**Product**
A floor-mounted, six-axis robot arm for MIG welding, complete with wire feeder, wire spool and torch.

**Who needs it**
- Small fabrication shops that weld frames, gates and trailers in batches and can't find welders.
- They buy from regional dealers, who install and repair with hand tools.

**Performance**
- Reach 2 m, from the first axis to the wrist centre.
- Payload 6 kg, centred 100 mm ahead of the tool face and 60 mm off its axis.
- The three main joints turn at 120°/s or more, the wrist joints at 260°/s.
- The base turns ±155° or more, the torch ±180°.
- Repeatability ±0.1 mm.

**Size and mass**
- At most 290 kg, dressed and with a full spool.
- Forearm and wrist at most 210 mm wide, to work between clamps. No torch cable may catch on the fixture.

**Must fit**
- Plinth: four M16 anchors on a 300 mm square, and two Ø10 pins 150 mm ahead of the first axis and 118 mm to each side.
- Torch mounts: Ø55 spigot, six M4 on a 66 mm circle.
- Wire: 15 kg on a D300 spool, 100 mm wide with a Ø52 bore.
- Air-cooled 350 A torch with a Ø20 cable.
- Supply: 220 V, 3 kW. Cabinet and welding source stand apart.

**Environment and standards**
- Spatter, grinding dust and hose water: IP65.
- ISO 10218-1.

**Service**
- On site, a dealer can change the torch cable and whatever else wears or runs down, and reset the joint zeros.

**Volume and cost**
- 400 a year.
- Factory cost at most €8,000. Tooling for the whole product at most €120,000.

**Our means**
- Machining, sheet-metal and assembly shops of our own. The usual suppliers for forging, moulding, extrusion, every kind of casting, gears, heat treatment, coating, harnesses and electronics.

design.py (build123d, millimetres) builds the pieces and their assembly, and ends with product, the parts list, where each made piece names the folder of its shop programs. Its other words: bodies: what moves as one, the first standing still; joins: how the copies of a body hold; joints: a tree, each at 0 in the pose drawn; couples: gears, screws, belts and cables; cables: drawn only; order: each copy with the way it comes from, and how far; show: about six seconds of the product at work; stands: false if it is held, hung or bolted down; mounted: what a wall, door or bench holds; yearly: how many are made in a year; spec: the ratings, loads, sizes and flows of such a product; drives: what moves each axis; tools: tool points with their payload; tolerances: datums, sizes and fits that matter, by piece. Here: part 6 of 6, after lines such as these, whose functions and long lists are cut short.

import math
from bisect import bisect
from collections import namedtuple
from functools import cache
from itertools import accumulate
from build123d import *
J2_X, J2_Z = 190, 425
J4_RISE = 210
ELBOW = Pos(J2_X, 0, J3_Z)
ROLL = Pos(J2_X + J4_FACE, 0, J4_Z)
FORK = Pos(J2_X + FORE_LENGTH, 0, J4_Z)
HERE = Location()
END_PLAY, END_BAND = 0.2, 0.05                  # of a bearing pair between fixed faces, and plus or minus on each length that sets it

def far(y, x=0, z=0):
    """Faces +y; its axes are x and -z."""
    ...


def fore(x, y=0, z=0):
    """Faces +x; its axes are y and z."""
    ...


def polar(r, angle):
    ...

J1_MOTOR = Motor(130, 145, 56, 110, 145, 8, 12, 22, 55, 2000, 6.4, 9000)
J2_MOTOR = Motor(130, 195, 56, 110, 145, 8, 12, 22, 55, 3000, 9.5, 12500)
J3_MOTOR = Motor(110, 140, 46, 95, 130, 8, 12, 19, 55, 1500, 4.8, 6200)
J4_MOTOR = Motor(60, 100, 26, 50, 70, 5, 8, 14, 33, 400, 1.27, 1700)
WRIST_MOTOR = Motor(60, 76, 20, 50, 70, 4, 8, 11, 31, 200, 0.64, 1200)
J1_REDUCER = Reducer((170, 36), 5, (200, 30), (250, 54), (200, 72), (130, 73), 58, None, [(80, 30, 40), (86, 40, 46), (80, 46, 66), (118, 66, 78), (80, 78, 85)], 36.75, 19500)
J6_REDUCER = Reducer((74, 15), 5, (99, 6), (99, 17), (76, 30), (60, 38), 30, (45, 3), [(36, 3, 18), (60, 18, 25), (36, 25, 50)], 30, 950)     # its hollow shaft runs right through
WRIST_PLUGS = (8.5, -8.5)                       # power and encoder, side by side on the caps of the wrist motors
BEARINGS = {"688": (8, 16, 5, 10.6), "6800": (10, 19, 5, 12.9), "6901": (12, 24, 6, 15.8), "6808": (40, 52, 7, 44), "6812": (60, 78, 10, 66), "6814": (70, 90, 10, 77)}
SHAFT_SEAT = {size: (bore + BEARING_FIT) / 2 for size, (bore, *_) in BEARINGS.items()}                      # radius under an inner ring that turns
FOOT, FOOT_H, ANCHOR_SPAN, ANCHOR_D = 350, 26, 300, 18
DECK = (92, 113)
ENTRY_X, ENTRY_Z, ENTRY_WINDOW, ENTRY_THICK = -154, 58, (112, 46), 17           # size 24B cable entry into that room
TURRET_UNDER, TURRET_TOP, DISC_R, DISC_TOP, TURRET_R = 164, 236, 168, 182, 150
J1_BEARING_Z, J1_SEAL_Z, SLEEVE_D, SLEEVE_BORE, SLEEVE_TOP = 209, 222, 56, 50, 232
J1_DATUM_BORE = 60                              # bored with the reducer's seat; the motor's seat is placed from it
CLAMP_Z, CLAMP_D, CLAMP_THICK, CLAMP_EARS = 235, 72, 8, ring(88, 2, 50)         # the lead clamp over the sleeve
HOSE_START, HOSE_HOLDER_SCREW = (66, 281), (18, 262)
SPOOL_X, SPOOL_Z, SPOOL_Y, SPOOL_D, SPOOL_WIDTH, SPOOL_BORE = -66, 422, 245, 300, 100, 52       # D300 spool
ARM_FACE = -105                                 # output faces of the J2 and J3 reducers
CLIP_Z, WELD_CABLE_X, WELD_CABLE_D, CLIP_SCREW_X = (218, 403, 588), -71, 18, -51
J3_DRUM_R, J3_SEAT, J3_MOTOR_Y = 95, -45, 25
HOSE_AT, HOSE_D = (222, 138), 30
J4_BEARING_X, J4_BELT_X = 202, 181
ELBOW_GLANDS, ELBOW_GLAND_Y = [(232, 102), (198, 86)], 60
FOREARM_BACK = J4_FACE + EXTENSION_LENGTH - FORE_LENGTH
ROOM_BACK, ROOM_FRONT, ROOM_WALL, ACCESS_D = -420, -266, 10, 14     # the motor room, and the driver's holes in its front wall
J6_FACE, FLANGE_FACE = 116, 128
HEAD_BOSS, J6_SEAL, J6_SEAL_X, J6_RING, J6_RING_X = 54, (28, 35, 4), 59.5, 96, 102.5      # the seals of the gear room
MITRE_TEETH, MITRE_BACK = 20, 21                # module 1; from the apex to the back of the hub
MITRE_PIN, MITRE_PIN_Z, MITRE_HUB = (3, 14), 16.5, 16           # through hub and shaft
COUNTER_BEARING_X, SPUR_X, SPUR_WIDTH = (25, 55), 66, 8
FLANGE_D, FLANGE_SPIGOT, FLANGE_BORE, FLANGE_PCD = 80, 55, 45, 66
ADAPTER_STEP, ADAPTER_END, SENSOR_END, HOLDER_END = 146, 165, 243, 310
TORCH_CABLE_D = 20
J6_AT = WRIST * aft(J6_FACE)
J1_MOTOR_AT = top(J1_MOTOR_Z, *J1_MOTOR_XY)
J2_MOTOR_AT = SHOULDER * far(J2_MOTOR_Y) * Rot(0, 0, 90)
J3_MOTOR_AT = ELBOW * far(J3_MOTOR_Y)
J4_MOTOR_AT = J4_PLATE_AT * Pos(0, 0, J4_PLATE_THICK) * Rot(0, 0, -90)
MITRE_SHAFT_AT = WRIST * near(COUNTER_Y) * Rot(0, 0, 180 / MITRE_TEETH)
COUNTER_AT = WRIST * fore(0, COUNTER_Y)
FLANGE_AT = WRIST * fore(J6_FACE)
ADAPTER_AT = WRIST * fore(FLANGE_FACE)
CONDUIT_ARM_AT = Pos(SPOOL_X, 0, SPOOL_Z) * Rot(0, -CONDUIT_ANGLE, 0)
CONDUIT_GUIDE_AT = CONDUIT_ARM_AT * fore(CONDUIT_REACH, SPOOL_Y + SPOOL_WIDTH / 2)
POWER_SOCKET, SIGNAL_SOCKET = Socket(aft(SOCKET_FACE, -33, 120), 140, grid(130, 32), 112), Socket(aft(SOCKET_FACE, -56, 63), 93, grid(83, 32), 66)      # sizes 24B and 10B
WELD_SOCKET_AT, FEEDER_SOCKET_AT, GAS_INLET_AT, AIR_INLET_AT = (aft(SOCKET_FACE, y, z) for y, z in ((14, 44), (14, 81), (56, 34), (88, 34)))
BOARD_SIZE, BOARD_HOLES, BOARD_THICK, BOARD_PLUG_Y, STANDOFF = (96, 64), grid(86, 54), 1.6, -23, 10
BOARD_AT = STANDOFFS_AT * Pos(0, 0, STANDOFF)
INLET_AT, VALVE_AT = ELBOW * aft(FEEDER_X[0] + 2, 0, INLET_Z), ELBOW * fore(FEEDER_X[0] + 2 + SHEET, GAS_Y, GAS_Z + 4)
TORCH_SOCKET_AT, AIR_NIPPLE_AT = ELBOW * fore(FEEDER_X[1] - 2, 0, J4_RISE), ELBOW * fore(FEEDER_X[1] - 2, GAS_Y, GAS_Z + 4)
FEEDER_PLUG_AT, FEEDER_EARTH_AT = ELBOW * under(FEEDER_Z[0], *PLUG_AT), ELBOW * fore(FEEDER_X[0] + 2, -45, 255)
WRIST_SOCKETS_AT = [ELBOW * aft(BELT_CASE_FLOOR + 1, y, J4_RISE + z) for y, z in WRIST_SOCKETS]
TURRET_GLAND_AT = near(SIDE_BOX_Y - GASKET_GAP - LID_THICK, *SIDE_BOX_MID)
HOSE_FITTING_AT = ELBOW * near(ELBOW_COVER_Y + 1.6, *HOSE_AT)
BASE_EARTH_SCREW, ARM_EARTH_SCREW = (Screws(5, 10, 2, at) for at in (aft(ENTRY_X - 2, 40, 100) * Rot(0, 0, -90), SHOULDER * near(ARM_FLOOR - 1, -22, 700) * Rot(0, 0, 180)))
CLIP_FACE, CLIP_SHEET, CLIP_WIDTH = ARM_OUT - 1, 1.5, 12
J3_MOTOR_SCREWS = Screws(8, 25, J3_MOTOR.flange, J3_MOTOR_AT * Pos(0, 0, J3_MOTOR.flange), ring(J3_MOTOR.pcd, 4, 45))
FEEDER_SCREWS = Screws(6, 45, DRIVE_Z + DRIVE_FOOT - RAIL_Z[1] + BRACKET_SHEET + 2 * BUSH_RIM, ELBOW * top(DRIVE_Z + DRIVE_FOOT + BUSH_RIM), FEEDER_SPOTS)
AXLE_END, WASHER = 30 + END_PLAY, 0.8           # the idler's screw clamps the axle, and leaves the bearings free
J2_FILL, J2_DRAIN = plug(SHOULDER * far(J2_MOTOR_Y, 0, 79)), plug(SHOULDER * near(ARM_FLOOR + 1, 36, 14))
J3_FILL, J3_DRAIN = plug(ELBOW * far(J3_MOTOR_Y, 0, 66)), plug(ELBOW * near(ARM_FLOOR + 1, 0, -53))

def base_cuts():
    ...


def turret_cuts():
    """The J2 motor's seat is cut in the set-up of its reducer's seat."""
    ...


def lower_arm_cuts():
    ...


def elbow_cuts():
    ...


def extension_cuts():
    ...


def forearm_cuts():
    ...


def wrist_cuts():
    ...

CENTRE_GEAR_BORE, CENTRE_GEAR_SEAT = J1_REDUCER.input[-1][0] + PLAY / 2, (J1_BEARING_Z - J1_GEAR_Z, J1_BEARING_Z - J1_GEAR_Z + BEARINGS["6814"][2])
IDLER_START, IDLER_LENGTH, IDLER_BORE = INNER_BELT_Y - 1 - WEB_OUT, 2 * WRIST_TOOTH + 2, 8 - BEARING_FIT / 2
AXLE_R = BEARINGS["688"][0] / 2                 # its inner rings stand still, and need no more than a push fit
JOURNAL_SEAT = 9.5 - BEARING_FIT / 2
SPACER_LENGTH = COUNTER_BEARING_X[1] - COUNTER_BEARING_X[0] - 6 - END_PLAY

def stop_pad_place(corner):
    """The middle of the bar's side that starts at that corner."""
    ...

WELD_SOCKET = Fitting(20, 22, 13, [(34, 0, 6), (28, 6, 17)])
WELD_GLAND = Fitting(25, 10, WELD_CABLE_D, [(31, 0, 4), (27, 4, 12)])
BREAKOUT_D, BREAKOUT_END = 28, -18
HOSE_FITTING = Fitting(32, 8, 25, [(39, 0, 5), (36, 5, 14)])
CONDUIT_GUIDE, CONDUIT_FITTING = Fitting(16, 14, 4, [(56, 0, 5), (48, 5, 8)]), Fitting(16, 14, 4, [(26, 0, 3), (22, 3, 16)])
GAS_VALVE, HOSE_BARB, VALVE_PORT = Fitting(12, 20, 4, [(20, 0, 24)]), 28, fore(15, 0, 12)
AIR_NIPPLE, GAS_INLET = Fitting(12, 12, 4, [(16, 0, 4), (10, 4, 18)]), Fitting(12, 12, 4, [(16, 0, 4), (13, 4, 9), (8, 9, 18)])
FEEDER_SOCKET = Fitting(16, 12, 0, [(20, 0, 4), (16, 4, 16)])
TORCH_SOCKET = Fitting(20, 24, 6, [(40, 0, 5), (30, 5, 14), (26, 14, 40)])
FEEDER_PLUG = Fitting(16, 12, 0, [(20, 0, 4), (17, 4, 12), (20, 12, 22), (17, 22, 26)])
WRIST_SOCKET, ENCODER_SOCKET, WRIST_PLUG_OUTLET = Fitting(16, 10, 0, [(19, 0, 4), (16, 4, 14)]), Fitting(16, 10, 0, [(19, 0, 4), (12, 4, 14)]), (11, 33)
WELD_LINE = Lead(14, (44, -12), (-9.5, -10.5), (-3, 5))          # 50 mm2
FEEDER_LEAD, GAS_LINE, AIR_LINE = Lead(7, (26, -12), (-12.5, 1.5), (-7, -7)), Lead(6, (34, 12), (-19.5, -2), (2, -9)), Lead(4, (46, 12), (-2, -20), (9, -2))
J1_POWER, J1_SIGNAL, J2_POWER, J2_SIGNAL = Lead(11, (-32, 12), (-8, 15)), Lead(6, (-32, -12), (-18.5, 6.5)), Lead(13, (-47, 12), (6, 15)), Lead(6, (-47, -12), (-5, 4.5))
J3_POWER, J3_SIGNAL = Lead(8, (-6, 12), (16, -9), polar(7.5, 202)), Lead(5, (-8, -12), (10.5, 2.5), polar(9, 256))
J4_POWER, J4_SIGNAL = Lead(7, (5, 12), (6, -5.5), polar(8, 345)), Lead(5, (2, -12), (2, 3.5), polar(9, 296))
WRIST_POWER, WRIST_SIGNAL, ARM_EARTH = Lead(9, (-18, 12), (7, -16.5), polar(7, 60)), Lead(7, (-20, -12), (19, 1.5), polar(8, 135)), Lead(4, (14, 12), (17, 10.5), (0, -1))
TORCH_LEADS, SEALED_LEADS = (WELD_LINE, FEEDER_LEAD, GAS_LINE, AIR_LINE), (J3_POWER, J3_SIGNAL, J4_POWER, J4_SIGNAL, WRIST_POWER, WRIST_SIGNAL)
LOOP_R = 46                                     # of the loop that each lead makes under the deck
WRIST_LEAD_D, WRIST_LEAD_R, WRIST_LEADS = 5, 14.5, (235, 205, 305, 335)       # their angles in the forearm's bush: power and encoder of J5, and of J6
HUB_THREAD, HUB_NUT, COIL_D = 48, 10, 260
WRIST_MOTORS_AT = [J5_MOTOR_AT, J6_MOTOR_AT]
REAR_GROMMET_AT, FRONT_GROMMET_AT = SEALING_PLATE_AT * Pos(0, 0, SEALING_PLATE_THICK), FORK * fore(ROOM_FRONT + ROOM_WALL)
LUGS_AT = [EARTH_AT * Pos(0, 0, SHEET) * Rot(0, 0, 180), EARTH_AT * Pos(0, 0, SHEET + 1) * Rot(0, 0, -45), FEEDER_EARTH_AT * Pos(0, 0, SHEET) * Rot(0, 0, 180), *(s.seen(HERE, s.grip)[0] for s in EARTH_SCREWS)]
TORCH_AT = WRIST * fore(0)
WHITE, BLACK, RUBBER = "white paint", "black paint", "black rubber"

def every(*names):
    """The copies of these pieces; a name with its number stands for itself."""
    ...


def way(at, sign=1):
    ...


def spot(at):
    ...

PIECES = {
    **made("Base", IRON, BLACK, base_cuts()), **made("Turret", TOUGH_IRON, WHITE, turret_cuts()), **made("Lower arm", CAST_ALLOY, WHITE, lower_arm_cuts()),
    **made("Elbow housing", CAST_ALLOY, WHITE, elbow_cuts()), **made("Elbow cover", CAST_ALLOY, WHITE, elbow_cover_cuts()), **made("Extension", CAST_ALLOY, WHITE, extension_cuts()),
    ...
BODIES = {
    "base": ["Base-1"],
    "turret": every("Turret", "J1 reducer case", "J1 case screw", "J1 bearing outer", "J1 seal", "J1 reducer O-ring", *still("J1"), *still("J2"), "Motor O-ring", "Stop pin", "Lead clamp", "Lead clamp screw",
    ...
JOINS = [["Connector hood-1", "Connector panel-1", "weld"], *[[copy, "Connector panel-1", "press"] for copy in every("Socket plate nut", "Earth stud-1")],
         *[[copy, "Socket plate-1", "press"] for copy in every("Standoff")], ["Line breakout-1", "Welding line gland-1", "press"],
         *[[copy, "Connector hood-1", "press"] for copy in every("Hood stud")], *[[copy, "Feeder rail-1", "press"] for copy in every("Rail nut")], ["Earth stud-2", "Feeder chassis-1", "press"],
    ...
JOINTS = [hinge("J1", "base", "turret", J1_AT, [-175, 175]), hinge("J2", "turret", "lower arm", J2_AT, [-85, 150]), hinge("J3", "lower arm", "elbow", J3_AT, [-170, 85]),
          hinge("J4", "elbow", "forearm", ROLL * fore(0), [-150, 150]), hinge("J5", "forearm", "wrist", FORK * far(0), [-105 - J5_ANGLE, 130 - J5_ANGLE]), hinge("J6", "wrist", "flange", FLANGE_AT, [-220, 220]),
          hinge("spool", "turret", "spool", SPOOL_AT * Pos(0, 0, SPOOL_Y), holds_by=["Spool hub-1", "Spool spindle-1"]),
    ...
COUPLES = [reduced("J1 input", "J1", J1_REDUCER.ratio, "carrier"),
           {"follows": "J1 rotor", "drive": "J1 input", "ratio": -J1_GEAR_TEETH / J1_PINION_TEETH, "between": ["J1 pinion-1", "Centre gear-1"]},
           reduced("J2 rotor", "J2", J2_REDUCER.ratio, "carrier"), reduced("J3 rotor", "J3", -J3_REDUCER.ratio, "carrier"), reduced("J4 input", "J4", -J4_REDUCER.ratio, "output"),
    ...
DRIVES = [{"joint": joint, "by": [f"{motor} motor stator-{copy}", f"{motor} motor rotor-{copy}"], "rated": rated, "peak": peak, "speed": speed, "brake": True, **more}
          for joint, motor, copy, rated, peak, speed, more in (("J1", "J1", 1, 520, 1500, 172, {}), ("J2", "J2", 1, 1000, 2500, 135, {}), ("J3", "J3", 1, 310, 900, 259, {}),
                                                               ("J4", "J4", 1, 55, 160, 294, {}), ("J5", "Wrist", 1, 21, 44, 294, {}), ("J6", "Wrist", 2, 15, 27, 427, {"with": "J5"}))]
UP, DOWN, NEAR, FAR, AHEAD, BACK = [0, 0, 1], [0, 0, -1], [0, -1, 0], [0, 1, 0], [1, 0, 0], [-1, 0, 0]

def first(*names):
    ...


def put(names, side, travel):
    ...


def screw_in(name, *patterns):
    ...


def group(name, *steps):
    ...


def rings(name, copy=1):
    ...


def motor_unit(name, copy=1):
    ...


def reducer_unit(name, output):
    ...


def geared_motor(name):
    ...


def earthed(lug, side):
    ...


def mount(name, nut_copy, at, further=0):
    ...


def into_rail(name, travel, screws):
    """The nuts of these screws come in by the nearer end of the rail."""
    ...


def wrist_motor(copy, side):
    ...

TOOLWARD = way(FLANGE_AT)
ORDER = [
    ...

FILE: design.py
    group("stop bar", first("Stop bar"), *[put(copy, way(stop_pad_place(corner)), 5) for copy, corner in zip(every("Stop pad"), (1, 5))]),
    group("lower arm", first("Lower arm"), put("@stop bar", FAR, 10), *screw_in("Stop bar screw"), *screw_in("Grease plug", J2_DRAIN, J3_DRAIN), put(["Port O-ring-2", "Port O-ring-3"], FAR, 8),
          *earthed(5, NEAR), *screw_in("Earth screw", ARM_EARTH_SCREW)),
    put("@lower arm", NEAR, 40), put("Load plate", NEAR, 65), *screw_in("J2 output screw"), geared_motor("J3"),
    group("J4 pulley", first("J4 pulley"), put(rings("J4"), AHEAD, 70)),
    group("J4 motor", first(*motor_unit("J4")), put("J4 motor plate", BACK, 40), *screw_in("J4 motor screw"), put("J4 motor pulley", BACK, 30), *screw_in("J4 motor set screw"),
          put("Jack nut", FAR, 10), *screw_in("Jack screw")),
    group("elbow", first("Elbow housing"), put("J3 reducer O-ring", NEAR, 10), put(reducer_unit("J3", "carrier")[:2], NEAR, 130), *screw_in("J3 case screw"), put("Reducer dowel-3", NEAR, 14),
          *screw_in("Grease plug", J3_FILL), put("J3 motor O-ring", FAR, 10), put("@J3 motor", FAR, 105), *screw_in("Motor screw", J3_MOTOR_SCREWS), put("Lead gland", FAR, 12), put(["Wrist socket", "Encoder socket"], BACK, 55),
          put(reducer_unit("J4", "output"), AHEAD, 90), *screw_in("J4 case screw"), put("@J4 pulley", BACK, 115), *screw_in("J4 pulley set screw"),
          put("J4 gasket", AHEAD, 10), put("@J4 motor", AHEAD, 40), *screw_in("J4 plate screw"), {"put": ["J4 belt-1"], "in_place": "wound"}),
    put("@elbow", FAR, 40), put("J3 load plate", NEAR, 65), *screw_in("J3 output screw"),
    group("extension", first("Extension"), put("Forearm dowel-1", BACK, 12), put("Forearm dowel-2", AHEAD, 12)),
    put("Guide tube", AHEAD, 160), put("@extension", AHEAD, 15), put("J4 output washer", AHEAD, 215), *screw_in("J4 output screw"), *screw_in("Blanking screw"),
    put("Forearm", AHEAD, 15), put("Forearm washer", AHEAD, 42), *screw_in("Forearm screw"), put("Lead bush", AHEAD, 30), put(["Front grommet", "Access plug"], AHEAD, 20), put(["Wrist plug", "Encoder plug"], BACK, 45),
    group("countershaft", first("Countershaft"), put(rings("Counter", 2), way(COUNTER_AT, -1), 60), put("Bearing spacer", way(COUNTER_AT, -1), 55), put(rings("Counter", 1), way(COUNTER_AT, -1), 30),
          put("Thrust ring", way(COUNTER_AT, -1), 20), put("Mitre gear-2", way(COUNTER_AT, -1), 20), put("Mitre pin-2", way(COUNTER_AT * fore(0)), 18)),
    # The J6 gear is pressed on with the front end of the reducer's shaft on the anvil
    group("J6 reducer", first(*reducer_unit("J6", "output")), put("J6 gear", way(J6_AT), 15), put("J6 O-ring", way(J6_AT), 20)),
    group("tool flange", first("Tool flange"), put("Wrist dowel-2", TOOLWARD, 8)),
    group("wrist", first("Wrist housing"), put("Wrist dowel-1", FAR, 10), put("J6 seal", TOOLWARD, 60), put("@countershaft", TOOLWARD, 115), *screw_in("Spacer set screw"), *screw_in("Wrist grease plug"), put("@J6 reducer", TOOLWARD, 55), *screw_in("J6 case screw"),
          put("@tool flange", TOOLWARD, 10), *screw_in("Flange screw"), put("Wrist liner", TOOLWARD, 85)),
    put("@wrist", TOOLWARD, 120), put(reducer_unit("J5", "output"), FAR, 45), *screw_in("J5 case screw"), *screw_in("J5 output screw"),
    group("mitre shaft", first("Mitre shaft"), put("Mitre gear-1", FAR, 20), put("Mitre pin-1", way(MITRE_SHAFT_AT * fore(0)), 18)),
    # A tube through the empty outer seat backs the first bearing while the shaft goes in; the second is pressed by both its rings at once
    group("journal", first("Wrist journal"), put(rings("Journal", 1), FAR, 20), put("@mitre shaft", FAR, 45), put(rings("Journal", 2), NEAR, 30), put(rings("J5"), NEAR, 25)),
    put("@journal", NEAR, 35), *screw_in("Journal screw"),
    put("Pulley key", way(MITRE_SHAFT_AT * fore(0)), 6), put("Wrist pulley-1", FAR, 20), put("Wrist pulley-2", NEAR, 20), *screw_in("Wrist pulley set screw"),
    group("idler pulley", first("Idler pulley"), put(rings("Idler", 1), FAR, 10), put(rings("Idler", 2), NEAR, 12)),
    group("idler", first("Idler seat"), put("Idler axle", NEAR, 10), put("@idler pulley", NEAR, 30), put("Idler washer", NEAR, 6), *screw_in("Idler screw")),
    wrist_motor(1, FAR), wrist_motor(2, NEAR), put("@wrist motor 1", FAR, 120), put("@wrist motor 2", NEAR, 120), put("@idler", NEAR, 20), *screw_in("Plate screw"),
    *[{"put": [belt], "in_place": "wound"} for belt in ("J5 belt-1", "J6 first belt-1", "J6 second belt-1")],
    put("Cover gasket-1", FAR, 30), put("Left cover", FAR, 30), put("Cover gasket-2", NEAR, 30), put("Right cover", NEAR, 30), *screw_in("Cover screw"),
    group("sealing plate", first("Sealing plate"), put("Rear grommet", BACK, 10)), put("Sealing gasket", BACK, 10), put("@sealing plate", BACK, 10), *screw_in("Sealing plate screw"),
    put("Elbow gasket", NEAR, 10), put("Elbow cover", NEAR, 10), *screw_in("Elbow cover screw"),
    group("hose fitting", first("Hose fitting"), put("Hose seal", FAR, 16)), put("@hose fitting", NEAR, 14),
    group("turret lid", first("Turret lid"), *mount("Welding line gland", "Gland nut", TURRET_GLAND_AT), put("Line breakout", FAR, 25)),
    put("Lid gasket", NEAR, 10), put("@turret lid", NEAR, 20), *screw_in("Lid screw"),
    put("Cable clip", NEAR, 10), *screw_in("Clip screw"),
    group("hood", first("Connector hood"), put("Hood stud", DOWN, 10)),
    group("panel", first("Connector panel"), put("Socket plate nut", AHEAD, 5), put("Earth stud-1", DOWN, 18), put("Earth lug-1", UP, 16), *earthed(2, UP), put("Earth nut-1", UP, 16), put("@hood", UP, 160)),
    put("Panel spacer", BACK, 12), put("@panel", BACK, 90), *screw_in("Panel screw"),
    group("socket plate", first("Socket plate"), put("Standoff", BACK, 12), put(["Motor socket", "Signal socket"], BACK, 30), put("Socket lock nut", AHEAD, 25), *screw_in("Socket screw"),
          *mount("Welding socket", "Socket nut-1", WELD_SOCKET_AT), *mount("Feeder socket", "Fitting nut-4", FEEDER_SOCKET_AT), *mount("Gas inlet", "Gas nut-3", GAS_INLET_AT),
          *mount("Air nipple-2", "Gas nut-4", AIR_INLET_AT), put("Battery board", AHEAD, 30), *screw_in("Board screw")),
    put("Socket gasket", BACK, 10), put("@socket plate", BACK, 40), *screw_in("Socket plate screw"),
    put("Feeder bracket", UP, 10), put("Bracket lock washer", UP, 35), *screw_in("Bracket screw"),
    group("rail", first("Feeder rail"), put(every("Rail nut")[:2], NEAR, 5), put(every("Rail nut")[2:], FAR, 5), put(every("Insulating bush")[:4], DOWN, 25)), put("@rail", UP, 30),
    put(every("Rail washer")[:2], FAR, 5), put(every("Rail washer")[2:], NEAR, 5), *screw_in("Rail screw"), put("Feeder insulator", UP, 10),
    group("chassis", first("Feeder chassis"), put("Earth stud-2", BACK, 18), *earthed(3, AHEAD), put("Earth nut-2", AHEAD, 16),
          put("Feeder foot", DOWN, 10), *screw_in("Foot screw"), *mount("Feeder plug", "Fitting nut-3", FEEDER_PLUG_AT), *mount("Gas valve", "Gas nut-1", VALVE_AT, HOSE_BARB),
          *mount("Air nipple-1", "Gas nut-2", AIR_NIPPLE_AT), *mount("Conduit fitting", "Fitting nut-2", INLET_AT), *mount("Torch socket", "Socket nut-2", TORCH_SOCKET_AT)),
    put("@chassis", UP, 130), put("Cover bar", UP, 200), put("Drive insulator", UP, 10), put("Wire drive", UP, 200), put(every("Insulating bush")[4:], UP, 6),
    *into_rail("Feeder lock nut", 70, FEEDER_SCREWS), *screw_in("Feeder screw"), group("feeder cover", first("Feeder cover"), put("Feeder gasket", DOWN, 205)), put("@feeder cover", UP, 205), *screw_in("Feeder cover screw"), put("Cover pull", FAR, 8),
    group("sensor", first("Collision sensor", "Neck holder"), put("Wrist dowel-3", way(FLANGE_AT, -1), 8)),
    put("Torch adapter", TOOLWARD, 10), *screw_in("Adapter screw"), put("@sensor", TOOLWARD, 28), *screw_in("Sensor screw"),
    put(["Torch neck", "Contact tip", "Nozzle insulator", "Gas nozzle"], TOOLWARD, 75), *screw_in("Neck screw"),
    put("@spool post", FAR, 20), *screw_in("Post screw"), put(["Spool", "Welding wire"], FAR, 125), put("Hub nut", FAR, 15), put("Guard lid", FAR, 45)]


def route(body, *points, frame=HERE):
    """Points (x, y, z) in that frame, each with its heading (dx, dy, dz) or none."""
    return [[body, spot(frame * Pos(*p[:3])), *([[round(v, 3) for v in Vector(*p[3:]).transform(Plane(frame).reverse_transform, is_direction=True)]] if len(p) > 3 else [])] for p in points]


def cable(d, *stretches, finish=RUBBER):
    """Where a point has no heading, the cable runs midway between the directions from the point before and to the point after."""
    points = [p for stretch in stretches for p in stretch]
    for before, p, after in zip(points[:1] + points, points, points[1:] + points[-1:]):
        if len(p) == 2:
            p.append([round(v, 3) for v in (Vector(*after[1]) - Vector(*p[1])).normalized() + (Vector(*p[1]) - Vector(*before[1])).normalized()])
    return {"d": d, "finish": finish, "through": points}


def leaves(body, at, z=0):
    return [[body, spot(at * Pos(0, 0, z)), way(at)]]


def enters(body, at, z=0):
    return [[body, spot(at * Pos(0, 0, z)), way(at, -1)]]


def power_plug(motor, at):
    return at * fore(0.75 * motor.side - 2, 0, motor.length - 0.16 * motor.side)


def encoder_plug(motor, at):
    return at * fore(0.54 * motor.side - 3, 0, motor.length + motor.cap - 0.14 * motor.side - 2)


def to_lug(body, lug):
    return enters(body, LUGS_AT[lug] * far(17, 0, 2.5))


def from_plug(x, y):
    return enters("elbow", FEEDER_PLUG_AT * Pos(x, y), -FEEDER_PLUG.inside)


def through_base(lead):
    """Gripped in the entry frame, round a loose loop under the deck that takes up the twist of J1, and up the sleeve to the turret's clamp."""
    (y, dz), (sx, sy) = lead.entry, lead.sleeve
    side = 1 if lead in TORCH_LEADS else -1
    r, rise, low = LOOP_R - side * sy, LOOP_R - sx, DECK[0] - LOOP_R + sx
    loop = [(LOOP_R + polar(r, a)[0], sy + side * (r + polar(r, a)[1]), low + lift) for a, lift in ((90, 10), (45, 8), (0, 5), (-45, 2), (-90, 0))]
    return [*route("base", *[(x, y, ENTRY_Z + dz, *AHEAD) for x in (ENTRY_X - ENTRY_THICK, ENTRY_X + 19)], (*loop[0], *AHEAD), *loop[1:-1], (*loop[-1], *BACK),
                   (LOOP_R - polar(rise, 45)[0], sy, DECK[0] - polar(rise, 45)[1]), (sx, sy, DECK[0], *UP)),
            *route("turret", *[(sx, sy, z, *UP) for z in (SLEEVE_TOP, CLAMP_Z + CLAMP_THICK)])]


def terminal(socket, x, y):
    return socket.at * Pos(x, y, -24)


# Each lead's terminal on the socket plate, and the service loop that it lies in from there to the entry frame
SERVICE_LOOPS = {
    WELD_LINE: [WELD_SOCKET_AT * Pos(0, 0, -WELD_SOCKET.inside), (-188, -2, 79), (-180, -59, 105), (-210, -103, 86), (-247, -95, 44), (-254, -30, 16)],
    FEEDER_LEAD: [FEEDER_SOCKET_AT * Pos(0, 0, -FEEDER_SOCKET.inside), (-214, -57, 63), (-206, -62, 34), (-212, -37, 11), (-212, -2, 19)],
    GAS_LINE: [GAS_INLET_AT * Pos(0, 0, -GAS_INLET.inside), (-204, 93, 102), (-207, 122, 43), (-211, 89, 20)],
    AIR_LINE: [AIR_INLET_AT * Pos(0, 0, -AIR_NIPPLE.inside), (-235, 57, 88), (-227, 95, 100), (-207, 102, 75)],
    J2_POWER: [terminal(POWER_SOCKET, -37, -7), (-206, -47, 140), (-202, 10, 150), (-233, 44, 125), (-258, 31, 81), (-243, -10, 53)],
    J1_POWER: [terminal(POWER_SOCKET, -15, -7), (-190, 30, 78), (-202, 77, 80), (-225, 93, 112), (-242, 69, 142), (-241, 24, 141)],
    J3_POWER: [terminal(POWER_SOCKET, 7, 0), (-198, 43, 127), (-218, 66, 74), (-233, 44, 47), (-222, 15, 41)],
    J4_POWER: [terminal(POWER_SOCKET, 22, 0), (-203, -51, 44), (-230, -4, 11), (-234, 24, 18), (-221, 36, 42)],
    WRIST_POWER: [terminal(POWER_SOCKET, 37, 0), (-204, 42, 98), (-217, 68, 55), (-241, 43, 27), (-236, -6, 37)],
    ARM_EARTH: [terminal(POWER_SOCKET, 50, -7), (-223, -8, 77), (-222, -44, 104), (-204, -29, 124)],
    J2_SIGNAL: [terminal(SIGNAL_SOCKET, -21, 7), (-203, -126, 76), (-198, -95, 140), (-198, -53, 63)],
    J1_SIGNAL: [terminal(SIGNAL_SOCKET, -10, 7), (-201, -113, 63), (-200, -111, 16), (-236, -56, 24)],
    WRIST_SIGNAL: [terminal(SIGNAL_SOCKET, 0, 7), (-209, -62, 107), (-209, -37, 133), (-213, -11, 128), (-214, 1, 97)],
    J3_SIGNAL: [terminal(SIGNAL_SOCKET, 10, 7), (-218, 22, 73), (-219, 51, 47), (-211, 27, 16)],
    J4_SIGNAL: [terminal(SIGNAL_SOCKET, 21, 7), (-223, 32, 74), (-219, 58, 56), (-214, 42, 11)]}


def from_base(lead):
    start, *loop = SERVICE_LOOPS[lead]
    return [*enters("base", start), *route("base", *loop), *through_base(lead)]


def to_breakout(lead, *points):
    """Over the turret and through its rib, into the side box."""
    return [*from_base(lead), *route("turret", *points), *leaves("turret", TURRET_GLAND_AT * Pos(*lead.hose), BREAKOUT_END)]


def at_torch_socket(angle):
    return leaves("elbow", TORCH_SOCKET_AT * Pos(*polar(7, angle)), -TORCH_SOCKET.inside)


HOSE = cable(HOSE_D, route("turret", (HOSE_START[0], -53, HOSE_START[1], *NEAR), (HOSE_START[0] + 3, -105, HOSE_START[1] + 1), (118, -188, 302)),
             route("lower arm", (186, -203, 352), (226, -172, 425), (204, -148, 500), (172, -147, 590), (160, -147, 850, *UP), (166, -147, 1075), (172, -160, 1163), (184, -196, 1242)),
             route("elbow", (256, -236, 1309), (361, -230, 1354)), enters("elbow", HOSE_FITTING_AT, 14))


def into_hose(lead, count=None):
    """From its socket over the turret, and along the hose as far as that point of it. It keeps its place in the hose's section."""
    (sx, sy), across, hose = lead.sleeve, Vector(AHEAD), []
    for body, at, heading in [*HOSE["through"][-2::-1], *route("turret", (73, 41, 331, 0.6, -0.75, -0.25))]:
        along = Vector(*heading).normalized()
        across = (across - along * across.dot(along)).normalized()
        hose.insert(0, [body, spot(Location(Plane(tuple(at), across, -along)) * Pos(*lead.hose)), heading])
    return [*from_base(lead), *route("turret", (sx - 10, sy + 56, 318)), *hose[:count]]


def to_elbow(lead, *points):
    return [*into_hose(lead), *[p for z in (14, -HOSE_FITTING.inside) for p in enters("elbow", HOSE_FITTING_AT * Pos(*lead.hose), z)], *route("elbow", *points, frame=ELBOW)]


def to_gland(lead, x, gland, dx, beyond):
    """Through the neck at x, and out of one hole of that gland."""
    gx, gz = ELBOW_GLANDS[gland]
    return to_elbow(lead, (x, -73, 127), (x, -44, 118), (gx + dx, 42, gz, *FAR), (gx + dx, ELBOW_GLAND_Y + 18, gz, *FAR), beyond)


def to_wrist(motor, encoder, start, below):
    """From its plug in the belt case into the guide tube, which keeps it from the pulley; along the extension, where it twists with J4; through the bush to its motor."""
    out, high = WRIST_PLUG_OUTLET
    end = WRIST_LEADS[2 * motor + encoder]
    plug = encoder_plug(WRIST_MOTOR, WRIST_MOTORS_AT[motor] * Pos(0, WRIST_PLUGS[encoder]))
    y, z = polar(13.5, start)
    return [*leaves("elbow", WRIST_SOCKETS_AT[encoder] * fore(out, 0, high - 2.5 + 5 * motor)), *route("elbow", (173 - 5 * motor, y - 8.5, J4_RISE + 0.9 * z), (190, y, J4_RISE + z, *AHEAD), frame=ELBOW),
            *route("forearm", (4, y, z, *AHEAD), (110, *polar(18 if encoder else 27, (start + end) / 2 - 180 * (end - start > 180))), frame=ROLL),
            *route("forearm", *[(x, *polar(WRIST_LEAD_R, end), *AHEAD) for x in (FOREARM_BACK - 6, ROOM_BACK + 2)], below, frame=FORK), *enters("forearm", plug)]


# Supply: the cabinet (220 V, 3 kVA, with the stop chain that cuts the drives), the welding source, the gas bottle and the shop's air stand apart; all their lines end at the socket plate.
#   Motor socket, 220 V three-phase from the cabinet's six drives, which guard the motors against overload; brakes 24 V, 5 A in all, from its brake relays:
#     70 A contacts: J1 10 A (30 peak) on 1.5 mm2 and J2 14 A (42 peak) on 2.5 mm2. 40 A contacts: J3 7 A (21 peak).
#     10 A contacts: J4 2.8 A (8.4 peak), J5 and J6 1.6 A (4.8 peak), and a pair for each of the six brakes; 3 are spare. Each brake's pair lies in its motor's lead.
#   Signal socket, 5 V 1.2 A and six serial pairs to the drives' encoder inputs. The battery board adds 3.6 V, 0.3 mA to each encoder line while the cabinet is off.
#   J5 and J6 share one power and one encoder lead as far as the belt case, where the forearm unplugs: power at an M16 socket, the encoders at an A-coded M12, so that they can't be swapped.
#     Every motor has its two keyed plugs. The leads are drawn through hose, seal and glands with their contacts crimped on; these are then clicked into the shells.
#   Earth: from the motor socket to the stud in the connector box and on to the base, by a wire of its own to the lower arm, and by the earth core of each motor lead to the link that carries the motor.
#   Welding socket, 350 A: by the welding line to the torch socket, and by the torch cable to neck and contact tip; the work's return lead goes straight to the source.
#     The wire and its drive are live, and stand insulated in the feeder's case, which is earthed through the feeder lead.
#   Feeder socket, 24 V 4 A from the welding source: by the feeder lead to the feeder plug, and from there to wire drive, gas valve and case; the collision sensor's contact
#     lies in the stop chain, by two cores of that lead and of the torch cable.
# Welding core, feeder lead, gas and air pass J1 singly, and are gathered at the breakout in the side box into the one jacket of the welding line, which ends at the torch socket.
# Gas: inlet, welding line, side port of the valve, valve, hose, torch socket, torch cable, nozzle. Air blast: nipple, welding line, torch socket, torch cable.
# Barb on the feeder's back, nipple on its front and plug under it are second inlets, capped or self-sealing, for a cell that hangs these lines from a boom.
# Wire: spool, guide, conduit, liner, drive, liner, torch cable, tip.
# Every lead in the connector box has a service loop, on which the socket plate comes 110 back for wiring and for a change of the cells.
CLIP_Y, EARTH_WIRE = CLIP_FACE - WELD_CABLE_D / 2, "green plastic"
CABLES = [
    cable(14, leaves("turret", CONDUIT_GUIDE_AT, CONDUIT_GUIDE.steps[-1][2]), route("turret", (-464, 420, 679, -0.59, 0.72, 0.37), (-612, 641, 821, -0.39, 0.65, 0.65)),
          route("lower arm", (-644, 778, 1078, 0.24, 0.17, 0.96), (-496, 700, 1308, 0.6, -0.64, 0.48), (-356, 445, 1367, 0.3, -0.95, -0.03)), route("elbow", (-258, 160, 1362, 0.48, -0.87, 0.11)),
          enters("elbow", INLET_AT, CONDUIT_FITTING.steps[-1][2])),
    cable(WELD_LINE.d, to_breakout(WELD_LINE, (-16, -14, 268), (-33, -24, 285), (-53, -40, 289), (-70, -60, 279), (-78, -99, 243))),
    cable(WELD_CABLE_D, leaves("turret", TURRET_GLAND_AT, WELD_GLAND.steps[-1][2]),
          route("turret", (-60, -234, 231), (0, -280, 247), (80, -288, 282)), route("lower arm", (120, -246, 400), *[(J2_X + WELD_CABLE_X, CLIP_Y, J2_Z + z, *UP) for z in CLIP_Z], (130, -194, 1160)),
          route("elbow", (190, -190, 1362), (290, -125, 1445)), enters("elbow", TORCH_SOCKET_AT * Pos(0, 0, 27) * Rot(0, -90, 0), 13)),
    HOSE,
    cable(J1_POWER.d, from_base(J1_POWER), route("turret", (37, 38, 317), (36, 69, 362)), enters("turret", power_plug(J1_MOTOR, J1_MOTOR_AT))),
    cable(J1_SIGNAL.d, from_base(J1_SIGNAL), route("turret", (-14, 25, 310), (1, 67, 412)), enters("turret", encoder_plug(J1_MOTOR, J1_MOTOR_AT))),
    cable(J2_POWER.d, from_base(J2_POWER), route("turret", (31, 48, 299), (110, 120, 270), (169, 156, 280)), enters("turret", power_plug(J2_MOTOR, J2_MOTOR_AT))),
    cable(J2_SIGNAL.d, from_base(J2_SIGNAL), route("turret", (20, 30, 276), (110, 85, 262), (178, 204, 310)), enters("turret", encoder_plug(J2_MOTOR, J2_MOTOR_AT))),
    cable(5, leaves("base", BOARD_AT * Pos(0, BOARD_PLUG_Y), BOARD_THICK + 7), route("base", (-226, 30, 69), (-223, -21, 71)), leaves("base", terminal(SIGNAL_SOCKET, 21, -7))),
    cable(3, enters("base", terminal(POWER_SOCKET, 50, 7)), route("base", (-245, 40, 52), (-259, -11, 16), (-265, 34, 12)), to_lug("base", 0), finish=EARTH_WIRE),
    cable(3, leaves("base", LUGS_AT[1] * far(17, 0, 2.5)), route("base", (-193, 106, 43), (-265, 124, 38)), to_lug("base", 3), finish=EARTH_WIRE),
    cable(ARM_EARTH.d, into_hose(ARM_EARTH, 9), route("lower arm", (163, -146, 1020)), to_lug("lower arm", 4), finish=EARTH_WIRE),
    cable(J3_POWER.d, to_gland(J3_POWER, 217, 1, -3, (165, 132, 42)), enters("elbow", power_plug(J3_MOTOR, J3_MOTOR_AT))),
    cable(J3_SIGNAL.d, to_gland(J3_SIGNAL, 224, 1, 4.5, (160, 165, 44)), enters("elbow", encoder_plug(J3_MOTOR, J3_MOTOR_AT))),
    cable(J4_POWER.d, to_gland(J4_POWER, 233, 0, -3, (275, 122, 118)), enters("elbow", power_plug(J4_MOTOR, J4_MOTOR_AT))),
    cable(J4_SIGNAL.d, to_gland(J4_SIGNAL, 240, 0, 4, (300, 116, 116)), enters("elbow", encoder_plug(J4_MOTOR, J4_MOTOR_AT))),

    cable(WRIST_POWER.d, to_elbow(WRIST_POWER, (229, -84, 150), (248, -59, 186), (238, -50, 210)), leaves("elbow", WRIST_SOCKETS_AT[0], -WRIST_SOCKET.inside)),
    cable(WRIST_SIGNAL.d, to_elbow(WRIST_SIGNAL, (219, -88, 148), (235, -65, 177), (227, -53, 192)), leaves("elbow", WRIST_SOCKETS_AT[1], -ENCODER_SOCKET.inside)),
    cable(WRIST_LEAD_D, to_wrist(0, 0, 106, (-382, -21, -12))), cable(WRIST_LEAD_D, to_wrist(0, 1, 254, (-389, -26, -5))),
    cable(WRIST_LEAD_D, to_wrist(1, 0, 82, (-330, 23, -12))), cable(WRIST_LEAD_D, to_wrist(1, 1, 278, (-314, 21, -12))),
    cable(TORCH_CABLE_D, leaves("elbow", TORCH_SOCKET_AT, 40), leaves("elbow", ELBOW * fore(J4_BELT_X, 0, J4_RISE)), leaves("forearm", FRONT_GROMMET_AT, 4), route("forearm", (-90, 0, 8), frame=FORK),
          leaves("wrist", TORCH_AT, HEAD_BOSS - 6), leaves("flange", TORCH_AT, SENSOR_END)),
    cable(4, enters("elbow", INLET_AT, -CONDUIT_FITTING.inside), route("elbow", (-118, 0, J4_RISE, *AHEAD), frame=ELBOW), finish="white plastic"),
    cable(4, route("elbow", (28, 0, J4_RISE, *AHEAD), frame=ELBOW), leaves("elbow", TORCH_SOCKET_AT, -TORCH_SOCKET.inside), finish="white plastic"),
    cable(5, from_plug(0, 0), route("elbow", (-172, -28, 174), (-165, 8, J4_RISE + 36, *FAR), frame=ELBOW)),
    cable(3, from_plug(4, -3), route("elbow", (-158, -32, 188), (-164, -40, 205), (-177, -52, 206), frame=ELBOW), enters("elbow", VALVE_AT * far(33, 0, 13))),
    cable(3, from_plug(-4, 3), route("elbow", (-165, -37, 211), (-87, -31, 213), (21, -15, 215), frame=ELBOW), at_torch_socket(130)),
    cable(3, from_plug(-4, -3), route("elbow", (-184, -39, 187), frame=ELBOW), to_lug("elbow", 2), finish=EARTH_WIRE),
    cable(4, enters("elbow", AIR_NIPPLE_AT, -AIR_NIPPLE.inside), route("elbow", (66, -43, 173), (61, -21, 196), frame=ELBOW), at_torch_socket(180)),
    cable(1.2, route("turret", (polar(COIL_D / 2 + 0.6, -44)[0], SPOOL_Y + SPOOL_WIDTH / 2, polar(COIL_D / 2 + 0.6, -44)[1], polar(1, 46)[0], 0, polar(1, 46)[1]), frame=CONDUIT_ARM_AT),
          leaves("turret", CONDUIT_GUIDE_AT, -CONDUIT_GUIDE.inside), finish="copper"),
    cable(6, leaves("elbow", VALVE_AT, 24), route("elbow", (-133, -52, 162), (16, -21, 194), frame=ELBOW), at_torch_socket(240)),
    cable(FEEDER_LEAD.d, to_breakout(FEEDER_LEAD, (-33, -11, 276), (-56, -26, 279), (-69, -48, 267), (-76, -70, 247))),
    cable(GAS_LINE.d, to_breakout(GAS_LINE, (-38, -32, 275), (-53, -62, 264), (-56, -70, 259), (-65, -103, 238))),
    cable(AIR_LINE.d, to_breakout(AIR_LINE, (-26, -43, 267), (-37, -54, 265), (-49, -68, 257), (-57, -103, 240))),
    cable(GAS_LINE.d, leaves("elbow", VALVE_AT * VALVE_PORT), route("elbow", (-146, -8, 168), (3, -12, 182), frame=ELBOW), at_torch_socket(305)),
    cable(5, from_plug(0, 5), route("elbow", (-152, -30, 221), (-86, -24, 239), (20, -9, 229), frame=ELBOW), at_torch_socket(80))]


def held_close(cuts, datums, placed=None):
    """The seats of pilots and the pin holes are H7. A bearing's seat is JS6 on its size as drawn, which comes to K6 on the nominal size.
    `datums`: a point on the face that the piece is fastened by, and one in its register. `placed`: the position zone of the seat with that diameter and direction."""
    features = []
    for cut in (c for c in cuts if c.kind in ("seat", "ream")):
        zone = (placed or {}).get((round(cut.size), *way(cut.at)))
        features.append({"at": spot(cut.at * Pos(0, 0, -cut.depth / 2)), "d": cut.size, "size": "JS6" if cut.size % 1 else "H7", **({"position": zone} if zone else {})})
    return {"general": "ISO 2768-mK", "datums": [list(p) for p in datums], "features": features}


def turned_close(shafts=(), bores=()):
    """Bearing seats (radius, z) of a turned piece, on their sizes as drawn: h6 on a thin shaft and js6 on a thick one, which under a turning ring come to k6 on the nominal size; JS6 in a bore."""
    seats = [*[(r, z, "h6" if r < 9 else "js6") for r, z in shafts], *[(r, z, "JS6") for r, z in bores]]
    return {"general": "ISO 2768-mK", "features": [{"at": [0, 0, z], "d": 2 * r, "size": fit} for r, z, fit in seats]}


def sets_play(close, datum, at, hole=0):
    """Adds the length that sets an end play: from the face `datum` to the face, or the cross hole of that diameter, `at`; each is (radius, z)."""
    band = {"d": hole, "position": 2 * END_BAND} if hole else {"place": END_BAND}
    return {**close, "datums": [[datum[0], 0, datum[1]]], "features": [*close["features"], {"at": [at[0], 0, at[1]], **band}]}


# With the float of their pilots, the centres of the J1 gears keep within 0.11, and those of the J6 gears within 0.05.
TOLERANCES = {
    "Base": held_close(base_cuts(), [(140, 140, 0)]),
    "Turret": held_close(turret_cuts(), [(0, -140, TURRET_UNDER), (J1_REDUCER.pilot[0] / 2, 0, TURRET_UNDER + 10)],
                         {(J1_MOTOR.pilot, *UP): 0.07, (BEARINGS["6814"][1], *DOWN): 0.05, (J1_DATUM_BORE, *DOWN): 0.05}),
    "Lower arm": held_close(lower_arm_cuts(), [(0, ARM_FACE, 0)]), "Elbow housing": held_close(elbow_cuts(), [(80, J3_SEAT, 0)]), "Extension": held_close(extension_cuts(), [(0, 0, -48)]),
    "Forearm": held_close(forearm_cuts(), [(FOREARM_BACK, 0, 40)]),
    "Wrist housing": held_close(wrist_cuts(), [(J6_FACE - J6_REDUCER.flange[1], 44, 0), (J6_FACE - J6_REDUCER.flange[1] - 5, J6_REDUCER.pilot[0] / 2, 0)],
                                {(BEARINGS["6901"][1], *AHEAD): 0.04, (24, *NEAR): 0.06}),
    "J4 pulley": turned_close([(SHAFT_SEAT["6812"], 27)]), "Idler pulley": sets_play(turned_close(bores=[(IDLER_BORE, 2.5), (IDLER_BORE, 18.5)]), (7.5, 5), (7.5, 16)),
    "Idler axle": sets_play(turned_close([(AXLE_R, 20)]), (AXLE_R + 0.5, IDLER_START), (AXLE_R - 1, AXLE_END)),
    "Wrist journal": turned_close([(SHAFT_SEAT["6808"], 8)], [(JOURNAL_SEAT, 7.5), (JOURNAL_SEAT, 16.5)]), "Mitre shaft": turned_close([(SHAFT_SEAT["6800"], 28)]),
    "Countershaft": sets_play(turned_close([(SHAFT_SEAT["6901"], 43)]), (7, COUNTER_BEARING_X[1] + BEARINGS["6901"][2]), (2, MITRE_PIN_Z), MITRE_PIN[0]),
    "Bearing spacer": sets_play(turned_close(), (11, 0), (11, SPACER_LENGTH)), "Thrust ring": sets_play(turned_close(), (6, MITRE_BACK), (6, COUNTER_BEARING_X[0])),
    "Centre gear": turned_close([(SHAFT_SEAT["6814"], sum(CENTRE_GEAR_SEAT) / 2)])}

SHOW = [{"move": {"J1": -35, "J2": 32, "J3": 8, "J4": 25, "J5": -25, "J6": -115}, "seconds": 1.5},
        {"move": {"J1": 25, "J2": 32, "J3": 8, "J4": -25, "J5": -25, "J6": 115, "spool": 240}, "seconds": 2.5, "steady": True},
        {"move": {"J1": 25, "J2": 5, "J3": -25, "J4": 60, "J5": -50, "J6": 40}, "seconds": 1},
        {"move": {"J1": 0, "J2": 0, "J3": 0, "J4": 0, "J5": 0, "J6": 0}, "seconds": 1}]

product = {
    "name": "Six-axis MIG welding robot, 2 m reach", "yearly": 400, "pieces": PIECES, "bodies": BODIES, "joins": JOINS, "joints": JOINTS, "couples": COUPLES, "drives": DRIVES,
    "tools": [{"on": "Tool flange-1", "at": spot(ADAPTER_AT), "payload_kg": 6}],
    "cables": CABLES, "tolerances": TOLERANCES, "order": ORDER, "show": SHOW, "stands": False, "mounted": ["Base-1"],
    "spec": {"grams": 260000, "volts": 220, "watts": 3000, "ip": 65, "mates": [["Tool flange-1", f"PCD {FLANGE_PCD}"], ["Base-1", f"holes {ANCHOR_SPAN}"]]}}
